Hello,

We supply pumps, gauges and pipework to laboratories and coating plants. We need our own KF40 centering ring with O-ring, the replaceable seal that sits between two small flanges under a hinged clamp. We expect to use 20,000 a year. It is a middle-priced consumable: customers compare prices, but a leaking joint costs them far more than the seal.

It must fit existing ISO 2861 KF40 flanges. Each has a recess 41.2 mm in diameter and 2.5 mm deep, with a flat face outside it to 55 mm diameter. The clamped faces must finish 3.9 mm apart. The clamp's groove is 59 mm across at its root, and the clamp pulls with up to 1.5 kN. People tighten it by hand and by feel, so the seal must not suffer from a strong hand.

The two pipe axes should agree within 0.5 mm. The pipes have a 40 mm bore, and the seal's own opening may be at most 0.2 mm smaller.

Lines run down to 1e-8 mbar and see up to 1.5 bar absolute while venting. They carry air, nitrogen, argon and pump oil vapour. Pump rooms can fall to -15 °C, and joints are baked at 150 °C. Helium leakage should stay below 1e-8 mbar l/s.

Technicians open these joints often, wearing gloves. The seal should handle as one item and go in either way up. Whatever wears out should be renewable by hand, without scrapping the rest.

Our works has turning, milling, sheet metal, welding, plastics and rubber moulding, and a cleaning room. Castings, forgings, plating and standard parts come from outside suppliers.

Regards,
Purchasing, vacuum components

# The design

**What the clamp and the air do to the joint**

The flanges fix most of the outline. I have a 41.2 mm recess on each side, 2.5 mm deep, a 3.9 mm gap between flat faces, and a clamp root of 59 mm around it all. Inside that I must centre two pipes, seal them, and make the result independent of the hand on the wing nut.

The largest load is the clamp's 1.5 kN. Air pressure is smaller. With the seal line at about 48 mm diameter, vacuum adds 0.1 MPa × π/4 × 48² = 181 N, which helps to close the joint. At 1.5 bar absolute the flanges are pushed apart by only 0.05 MPa × π/4 × 52² = 106 N.

**A hard stop between the faces**

If the rubber carried the whole clamp force, its squeeze would depend on the technician. So the ring gets a solid web 3.9 mm thick, and the flanges land on it. Any further force goes through the web.

A plastic carrier would be cheap to mould, but under this load at 150 °C it would creep, and the gap with it. Aluminium would carry the load, but its softer surface marks more easily in a part that is used again and again. I choose stainless steel 304, and not a free-cutting grade, whose sulphide inclusions I don't want in a vacuum part.

The web is 44 mm outside. Between the undercut beside the lip and the web's rounded rim, the flange bears on a flat from 41.6 to 43.8 mm diameter. That is 148 mm², so 1.5 kN gives 10.2 MPa. The weakest section is the wall behind the O-ring groove, 1.4 mm thick between 40 and 42.8 mm diameter: 1500 N / 182 mm² = 8.2 MPa. The load lands 0.65 mm outside the middle of that wall and adds about 23 MPa of bending (11.5 N/mm × 0.65 mm / (1.4²/6)). About 31 MPa in all, against a yield near 205 MPa, leaves room for a clamp that pulls unevenly.

**Thin lips for a full bore**

A lip on each side of the web enters the recess. At 41 mm outside, with a tolerance of 0 to -0.1 mm, it has 0.2 to 0.3 mm of diametral play. With a 40 mm bore, the lip wall is 0.5 mm. A stouter 1 mm wall would cut the opening to 39 mm, which the brief rules out. The bore is therefore 40 mm, 0 to -0.1 mm: never over size, so the lip keeps at least 0.4 mm of wall and a flat end after its chamfers.

The ring is 8 mm high, so each lip stands 2.05 mm above its stop face and stays 0.45 mm off the recess floor. The lips never carry clamp force. The fitted rubber stands only 0.7 mm above the stop face, so the lips find the recess before the rubber is touched. Both ends are alike, and the ring goes in either way up.

A plain 0.1 mm radius between lip and stop face would end at 41.2 mm diameter, exactly at the edge of a centred recess. With the ring hard against one side of its recess, a sharp flange edge would ride up that radius and be held up to 0.1 mm off the stop. So each stop face has an undercut beside the lip, 0.3 mm wide and 0.2 mm deep. The 0.1 mm radius sits at the bottom of it, out of the flange's reach.

**Keeping the rubber on the ring**

Bonding the rubber to the steel would make one item, but a worn seal would then scrap both. On a plain cylindrical rim only friction would keep the O-ring from sliding off. I use a shallow concave groove of 2.7 mm radius, just over half the cord, with its root at 42.8 mm.

The O-ring's free bore is 42 mm, as ISO 2861 has it, so it sits stretched by 0.8 / 42 = 1.9% and holds itself in place. It is drawn at its moulded size, so it overlaps the groove by 0.4 mm a side.

The rims stand 0.6 mm above the root. To pass them the O-ring stretches to 44 mm, 4.8% over its free bore. At a modulus of about 5.5 MPa that is roughly 6 N of tension in the cord, easy for gloved hands. Higher rims would hold harder, but at about 44.5 mm the groove would run out into the stop faces as a knife edge. At 44 mm a narrow cylindrical land of 0.15 mm remains beside each rounded edge.

**Cord and compound**

The cord is 5.33 mm, a standard ISO 3601 section. Stretching thins it to about 5.29 mm, and the stop squeezes it by (5.29 - 3.9) / 5.29 = 26%. With cord and web at their limits, that runs from 23 to 29%. A 5 mm cord would also seal, at 21%, but with less in hand once the rubber has taken a set. The next standard section, 6.99 mm, would be squeezed by about 44% and would overhang the flange before it was even clamped.

The squeezed rubber needs somewhere to go. It fills the groove and bulges outward to about 55.5 mm, or about 57 mm with the thickest cord at 150 °C. Both clear the clamp's 59 mm. The sealing bands end near 52 mm, on the flange's flat.

For the compound, nitrile is poor at a 150 °C bake, EPDM swells in pump oil, and silicone lets too much gas through. FKM bears the bake and the oil, but -15 °C is about its lower limit. I take 70 Shore A. I estimate 0.8 kN to close the joint to its stop, about half of what the clamp can give. A 90 Shore A grade is roughly three times as stiff and would not close.

An outer support ring would back the cord against internal pressure. At 1.5 bar absolute the outward push is only 0.05 MPa × π × 44 × 3.9 = 27 N around the whole ring. Friction under some 0.8 kN of squeeze holds that, so I leave the support ring out. Under vacuum the push is inward, and the groove carries it.

**Turning and moulding**

The steel ring is turned from 45 × 38 mm seamless tube. An 8 mm length of tube weighs about 29 g, against 100 g for solid bar, for a finished ring of under 9 g. Rolled strip would leave a seam that can trap gas, and a casting could be porous and would still need turning. All faces and both undercuts are cut in one grip and the ring is then parted off, so the lips and bore run true and no jaw closes on a 0.5 mm wall. It is then tumbled gently, passivated and washed.

The O-ring is compression moulded from a loop of extruded FKM cord. Cutting and gluing cord would be cheaper to tool, but would put a joint across both sealing bands. The mould parts on the inner and outer equators, which keeps flash off those bands, and a round section needs no draft. Deflashing, post-cure and a vacuum wash follow. Nothing is bought finished.

For assembly, the clean ring rests on either lip. The O-ring comes down along the axis, is eased over the rim until it snaps into the groove, and is checked for twist. The pair is then bagged.

**Check against the brief**

- Flange and clamp fit: met. The lips clear the recess by 0.2 mm on diameter and 0.45 mm in depth, and the rubber reaches about 57 mm at most.
- Faces 3.9 mm apart: the web holds ±0.05 mm. The undercuts leave nothing under the recess edge to hold it up, even if the ring lies hard against one side. To be tested with sharp-edged flanges, along with the estimated closing force.
- Axes within 0.5 mm: met with 41.2 mm recesses. Play of 0.15 mm at each flange plus 0.025 mm between the lips gives 0.325 mm. Two recesses 0.2 mm over size would give 0.525 mm and miss it. I must ask the buyer for the recess tolerance; lips held to 0 to -0.05 mm would bring that to 0.475 mm.
- Opening: met, 39.9 mm at the least.
- Strong hands on the clamp: met. The web takes the full 1.5 kN.
- 1e-8 mbar and helium leakage below 1e-8 mbar l/s: to be tested. Helium also permeates FKM slowly, so a long test will read higher: at 1 bar of helium, about 1000 mbar × 1e-7 cm²/s × 5.9 cm² / 0.55 cm = 1e-3 mbar cm³/s, or 1e-6 mbar l/s. That misses the limit. The buyer must say whether a short spray test is meant; if not, the joint needs a metal seal.
- 1.5 bar absolute: met by the working above. Much higher pressure would need the outer support ring.
- 150 °C bake and the listed gases and oil: met by the materials, as FKM serves to about 200 °C. Heat and time still flatten the rubber, and acetone attacks it.
- -15 °C: not shown. A baked seal has to be leak-tested cold before release.
- One item, either way up, renewable by hand: met.
- Middle price at 20,000 a year: not costed.

The weak spot is the loose steel ring. The full bore leaves it thin, and I estimate that a pinch across the diameter starts to bend it for good at about 50 N, which a strong finger grip can exceed. This stays open: the tube must be changed to a hard-drawn one, and twice the yield would double that force. A dented lip means a new ring.

design.py (build123d, millimetres) builds the pieces and their assembly, and ends with product, the parts list, where each made piece names the folder of its shop programs. Its other words: bodies: what moves as one, the first standing still; joins: how the copies of a body hold; order: each copy with the way it comes from, and how far; part_of: the larger machine; yearly: how many are made in a year; spec: the ratings, loads, sizes and flows of such a product; tolerances: datums, sizes and fits that matter, by piece.

FILE: design.py
"""KF40 centering ring with O-ring: the seal between two ISO 2861 vacuum flanges."""

from build123d import *


# Centering ring
LIP_D = 41  # ISO 2861 KF40: each lip enters a flange's 41.2 x 2.5 recess
BORE_D = 40
HEIGHT = 8
WEB_T = 3.9  # ISO 2861: the flanges stop on the web, which limits the squeeze
WEB_D = 44
ROOT_D = 42.8  # bottom of the groove: it stretches the O-ring 1.9%
GROOVE_R = 2.7  # a little over half the cord, finished to Ra 0.8
UNDERCUT_W = 0.3  # in each stop face beside the lip: a sharp recess edge lands flat, even with the ring off centre
UNDERCUT_DEEP = 0.2
CORNER_R = 0.1  # at the bottom of the undercuts
LEAD_IN = 0.15  # chamfer outside each lip
EDGE_BREAK = 0.1  # mouths of the bore and rims of the web

# O-ring: black FKM, 70 Shore A. Drawn as moulded, so its stretch stands as 0.4 a side of interference in the groove
O_RING_ID = 42  # ISO 2861 KF40, +-0.3
CORD = 5.33  # ISO 3601 section, +-0.13; the flanges squeeze it 26% down to the web
O_RING_OD = O_RING_ID + 2 * CORD

SERVICE_C = [-15, 150]  # set by the FKM


def circles(part, diameter, span):
    """The two round edges of that diameter which lie span apart, either side of the middle."""
    rounds = part.edges().filter_by(GeomType.CIRCLE)
    return [e for e in rounds if abs(2 * e.radius - diameter) < 0.01 and abs(2 * abs(e.arc_center.Z) - span) < 0.01]


def make_centering_ring():
    with BuildPart() as ring:
        with BuildSketch(Plane.XZ):
            with Locations((BORE_D / 2, 0)):
                Rectangle((LIP_D - BORE_D) / 2, HEIGHT, align=(Align.MIN, Align.CENTER))  # both lips
                Rectangle((WEB_D - BORE_D) / 2, WEB_T, align=(Align.MIN, Align.CENTER))  # web
            with Locations((LIP_D / 2, WEB_T / 2), (LIP_D / 2, -WEB_T / 2)):
                Rectangle(UNDERCUT_W, 2 * UNDERCUT_DEEP, align=(Align.MIN, Align.CENTER), mode=Mode.SUBTRACT)  # undercuts
            with Locations((ROOT_D / 2 + GROOVE_R, 0)):
                Circle(GROOVE_R, mode=Mode.SUBTRACT)  # groove
        revolve(axis=Axis.Z)
        floors = WEB_T - 2 * UNDERCUT_DEEP  # between the bottoms of the undercuts
        fillet(circles(ring, LIP_D, floors) + circles(ring, LIP_D + 2 * UNDERCUT_W, floors), CORNER_R)
        fillet(circles(ring, WEB_D, WEB_T), EDGE_BREAK)
        chamfer(circles(ring, LIP_D, HEIGHT), LEAD_IN)
        chamfer(circles(ring, BORE_D, HEIGHT), EDGE_BREAK)
    return ring.part


def make_o_ring():
    with BuildPart() as seal:
        Torus((O_RING_ID + CORD) / 2, CORD / 2)
    return seal.part


if __name__ == "__main__":
    middle = Location((0, 0, HEIGHT / 2))
    assembly = Compound(children=[
        middle * make_centering_ring(),  # Centering ring-1
        middle * make_o_ring(),  # O-ring-1
    ])

product = {
    "name": "KF40 centering ring with O-ring",
    "yearly": 20000,
    "part_of": "KF40 vacuum flange joint",
    "pieces": {
        "Centering ring": {"folder": "centering_ring", "material": "stainless steel 304", "finish": "stainless"},
        "O-ring": {"folder": "o_ring", "material": "rubber FKM", "finish": "black rubber"},
    },
    "bodies": {"ring": ["Centering ring-1", "O-ring-1"]},
    "joins": [["O-ring-1", "Centering ring-1", "snap"]],  # stretched over the web's rim, it snaps into the groove and stays by its own tension
    "order": [{"put": ["Centering ring-1"]}, {"put": ["O-ring-1"], "from": [0, 0, 1], "travel": HEIGHT}],
    "spec": {
        "mates": [
            ["Centering ring-1", "KF40 ring", [0, 0, (HEIGHT + WEB_T) / 2], [0, 0, 1]],
            ["Centering ring-1", "KF40 ring", [0, 0, (HEIGHT - WEB_T) / 2], [0, 0, -1]],
        ],
        "vacuum": ["Centering ring-1", "O-ring-1"],
        "wetted": ["Centering ring-1", "O-ring-1"],
        "meets": ["air", "N2", "Ar", "pump oil"],
        "mbar": 1e-8,
        "bar": 1.5,  # clamped between its flanges, which are sold separately
        "bake_c": SERVICE_C[1],
        "range_c": SERVICE_C,
        "celsius": SERVICE_C,
        "loads": [{"on": "Centering ring-1", "newtons": 1500, "way": [0, 0, -1]}],  # the clamp's whole force; the rubber takes about 800 N of it
        "size": [O_RING_OD, O_RING_OD, HEIGHT],
        "grams": 15,
    },
    "tolerances": {
        "Centering ring": {
            "general": "ISO 2768-fH",
            "datums": [[(LIP_D + WEB_D) / 4, 0, -WEB_T / 2], [LIP_D / 2, 0, -(HEIGHT + WEB_T) / 4]],
            "features": [
                {"at": [LIP_D / 2, 0, (HEIGHT + WEB_T) / 4], "size": [-0.1, 0], "position": 0.05},
                {"at": [LIP_D / 2, 0, -(HEIGHT + WEB_T) / 4], "size": [-0.1, 0]},
                {"at": [BORE_D / 2, 0, 0], "size": [-0.1, 0], "position": 0.05},  # never over size: the lips keep their wall and a flat end
                {"at": [(LIP_D + WEB_D) / 4, 0, WEB_T / 2], "place": 0.05},  # sets the squeeze
            ],
        },
    },
}
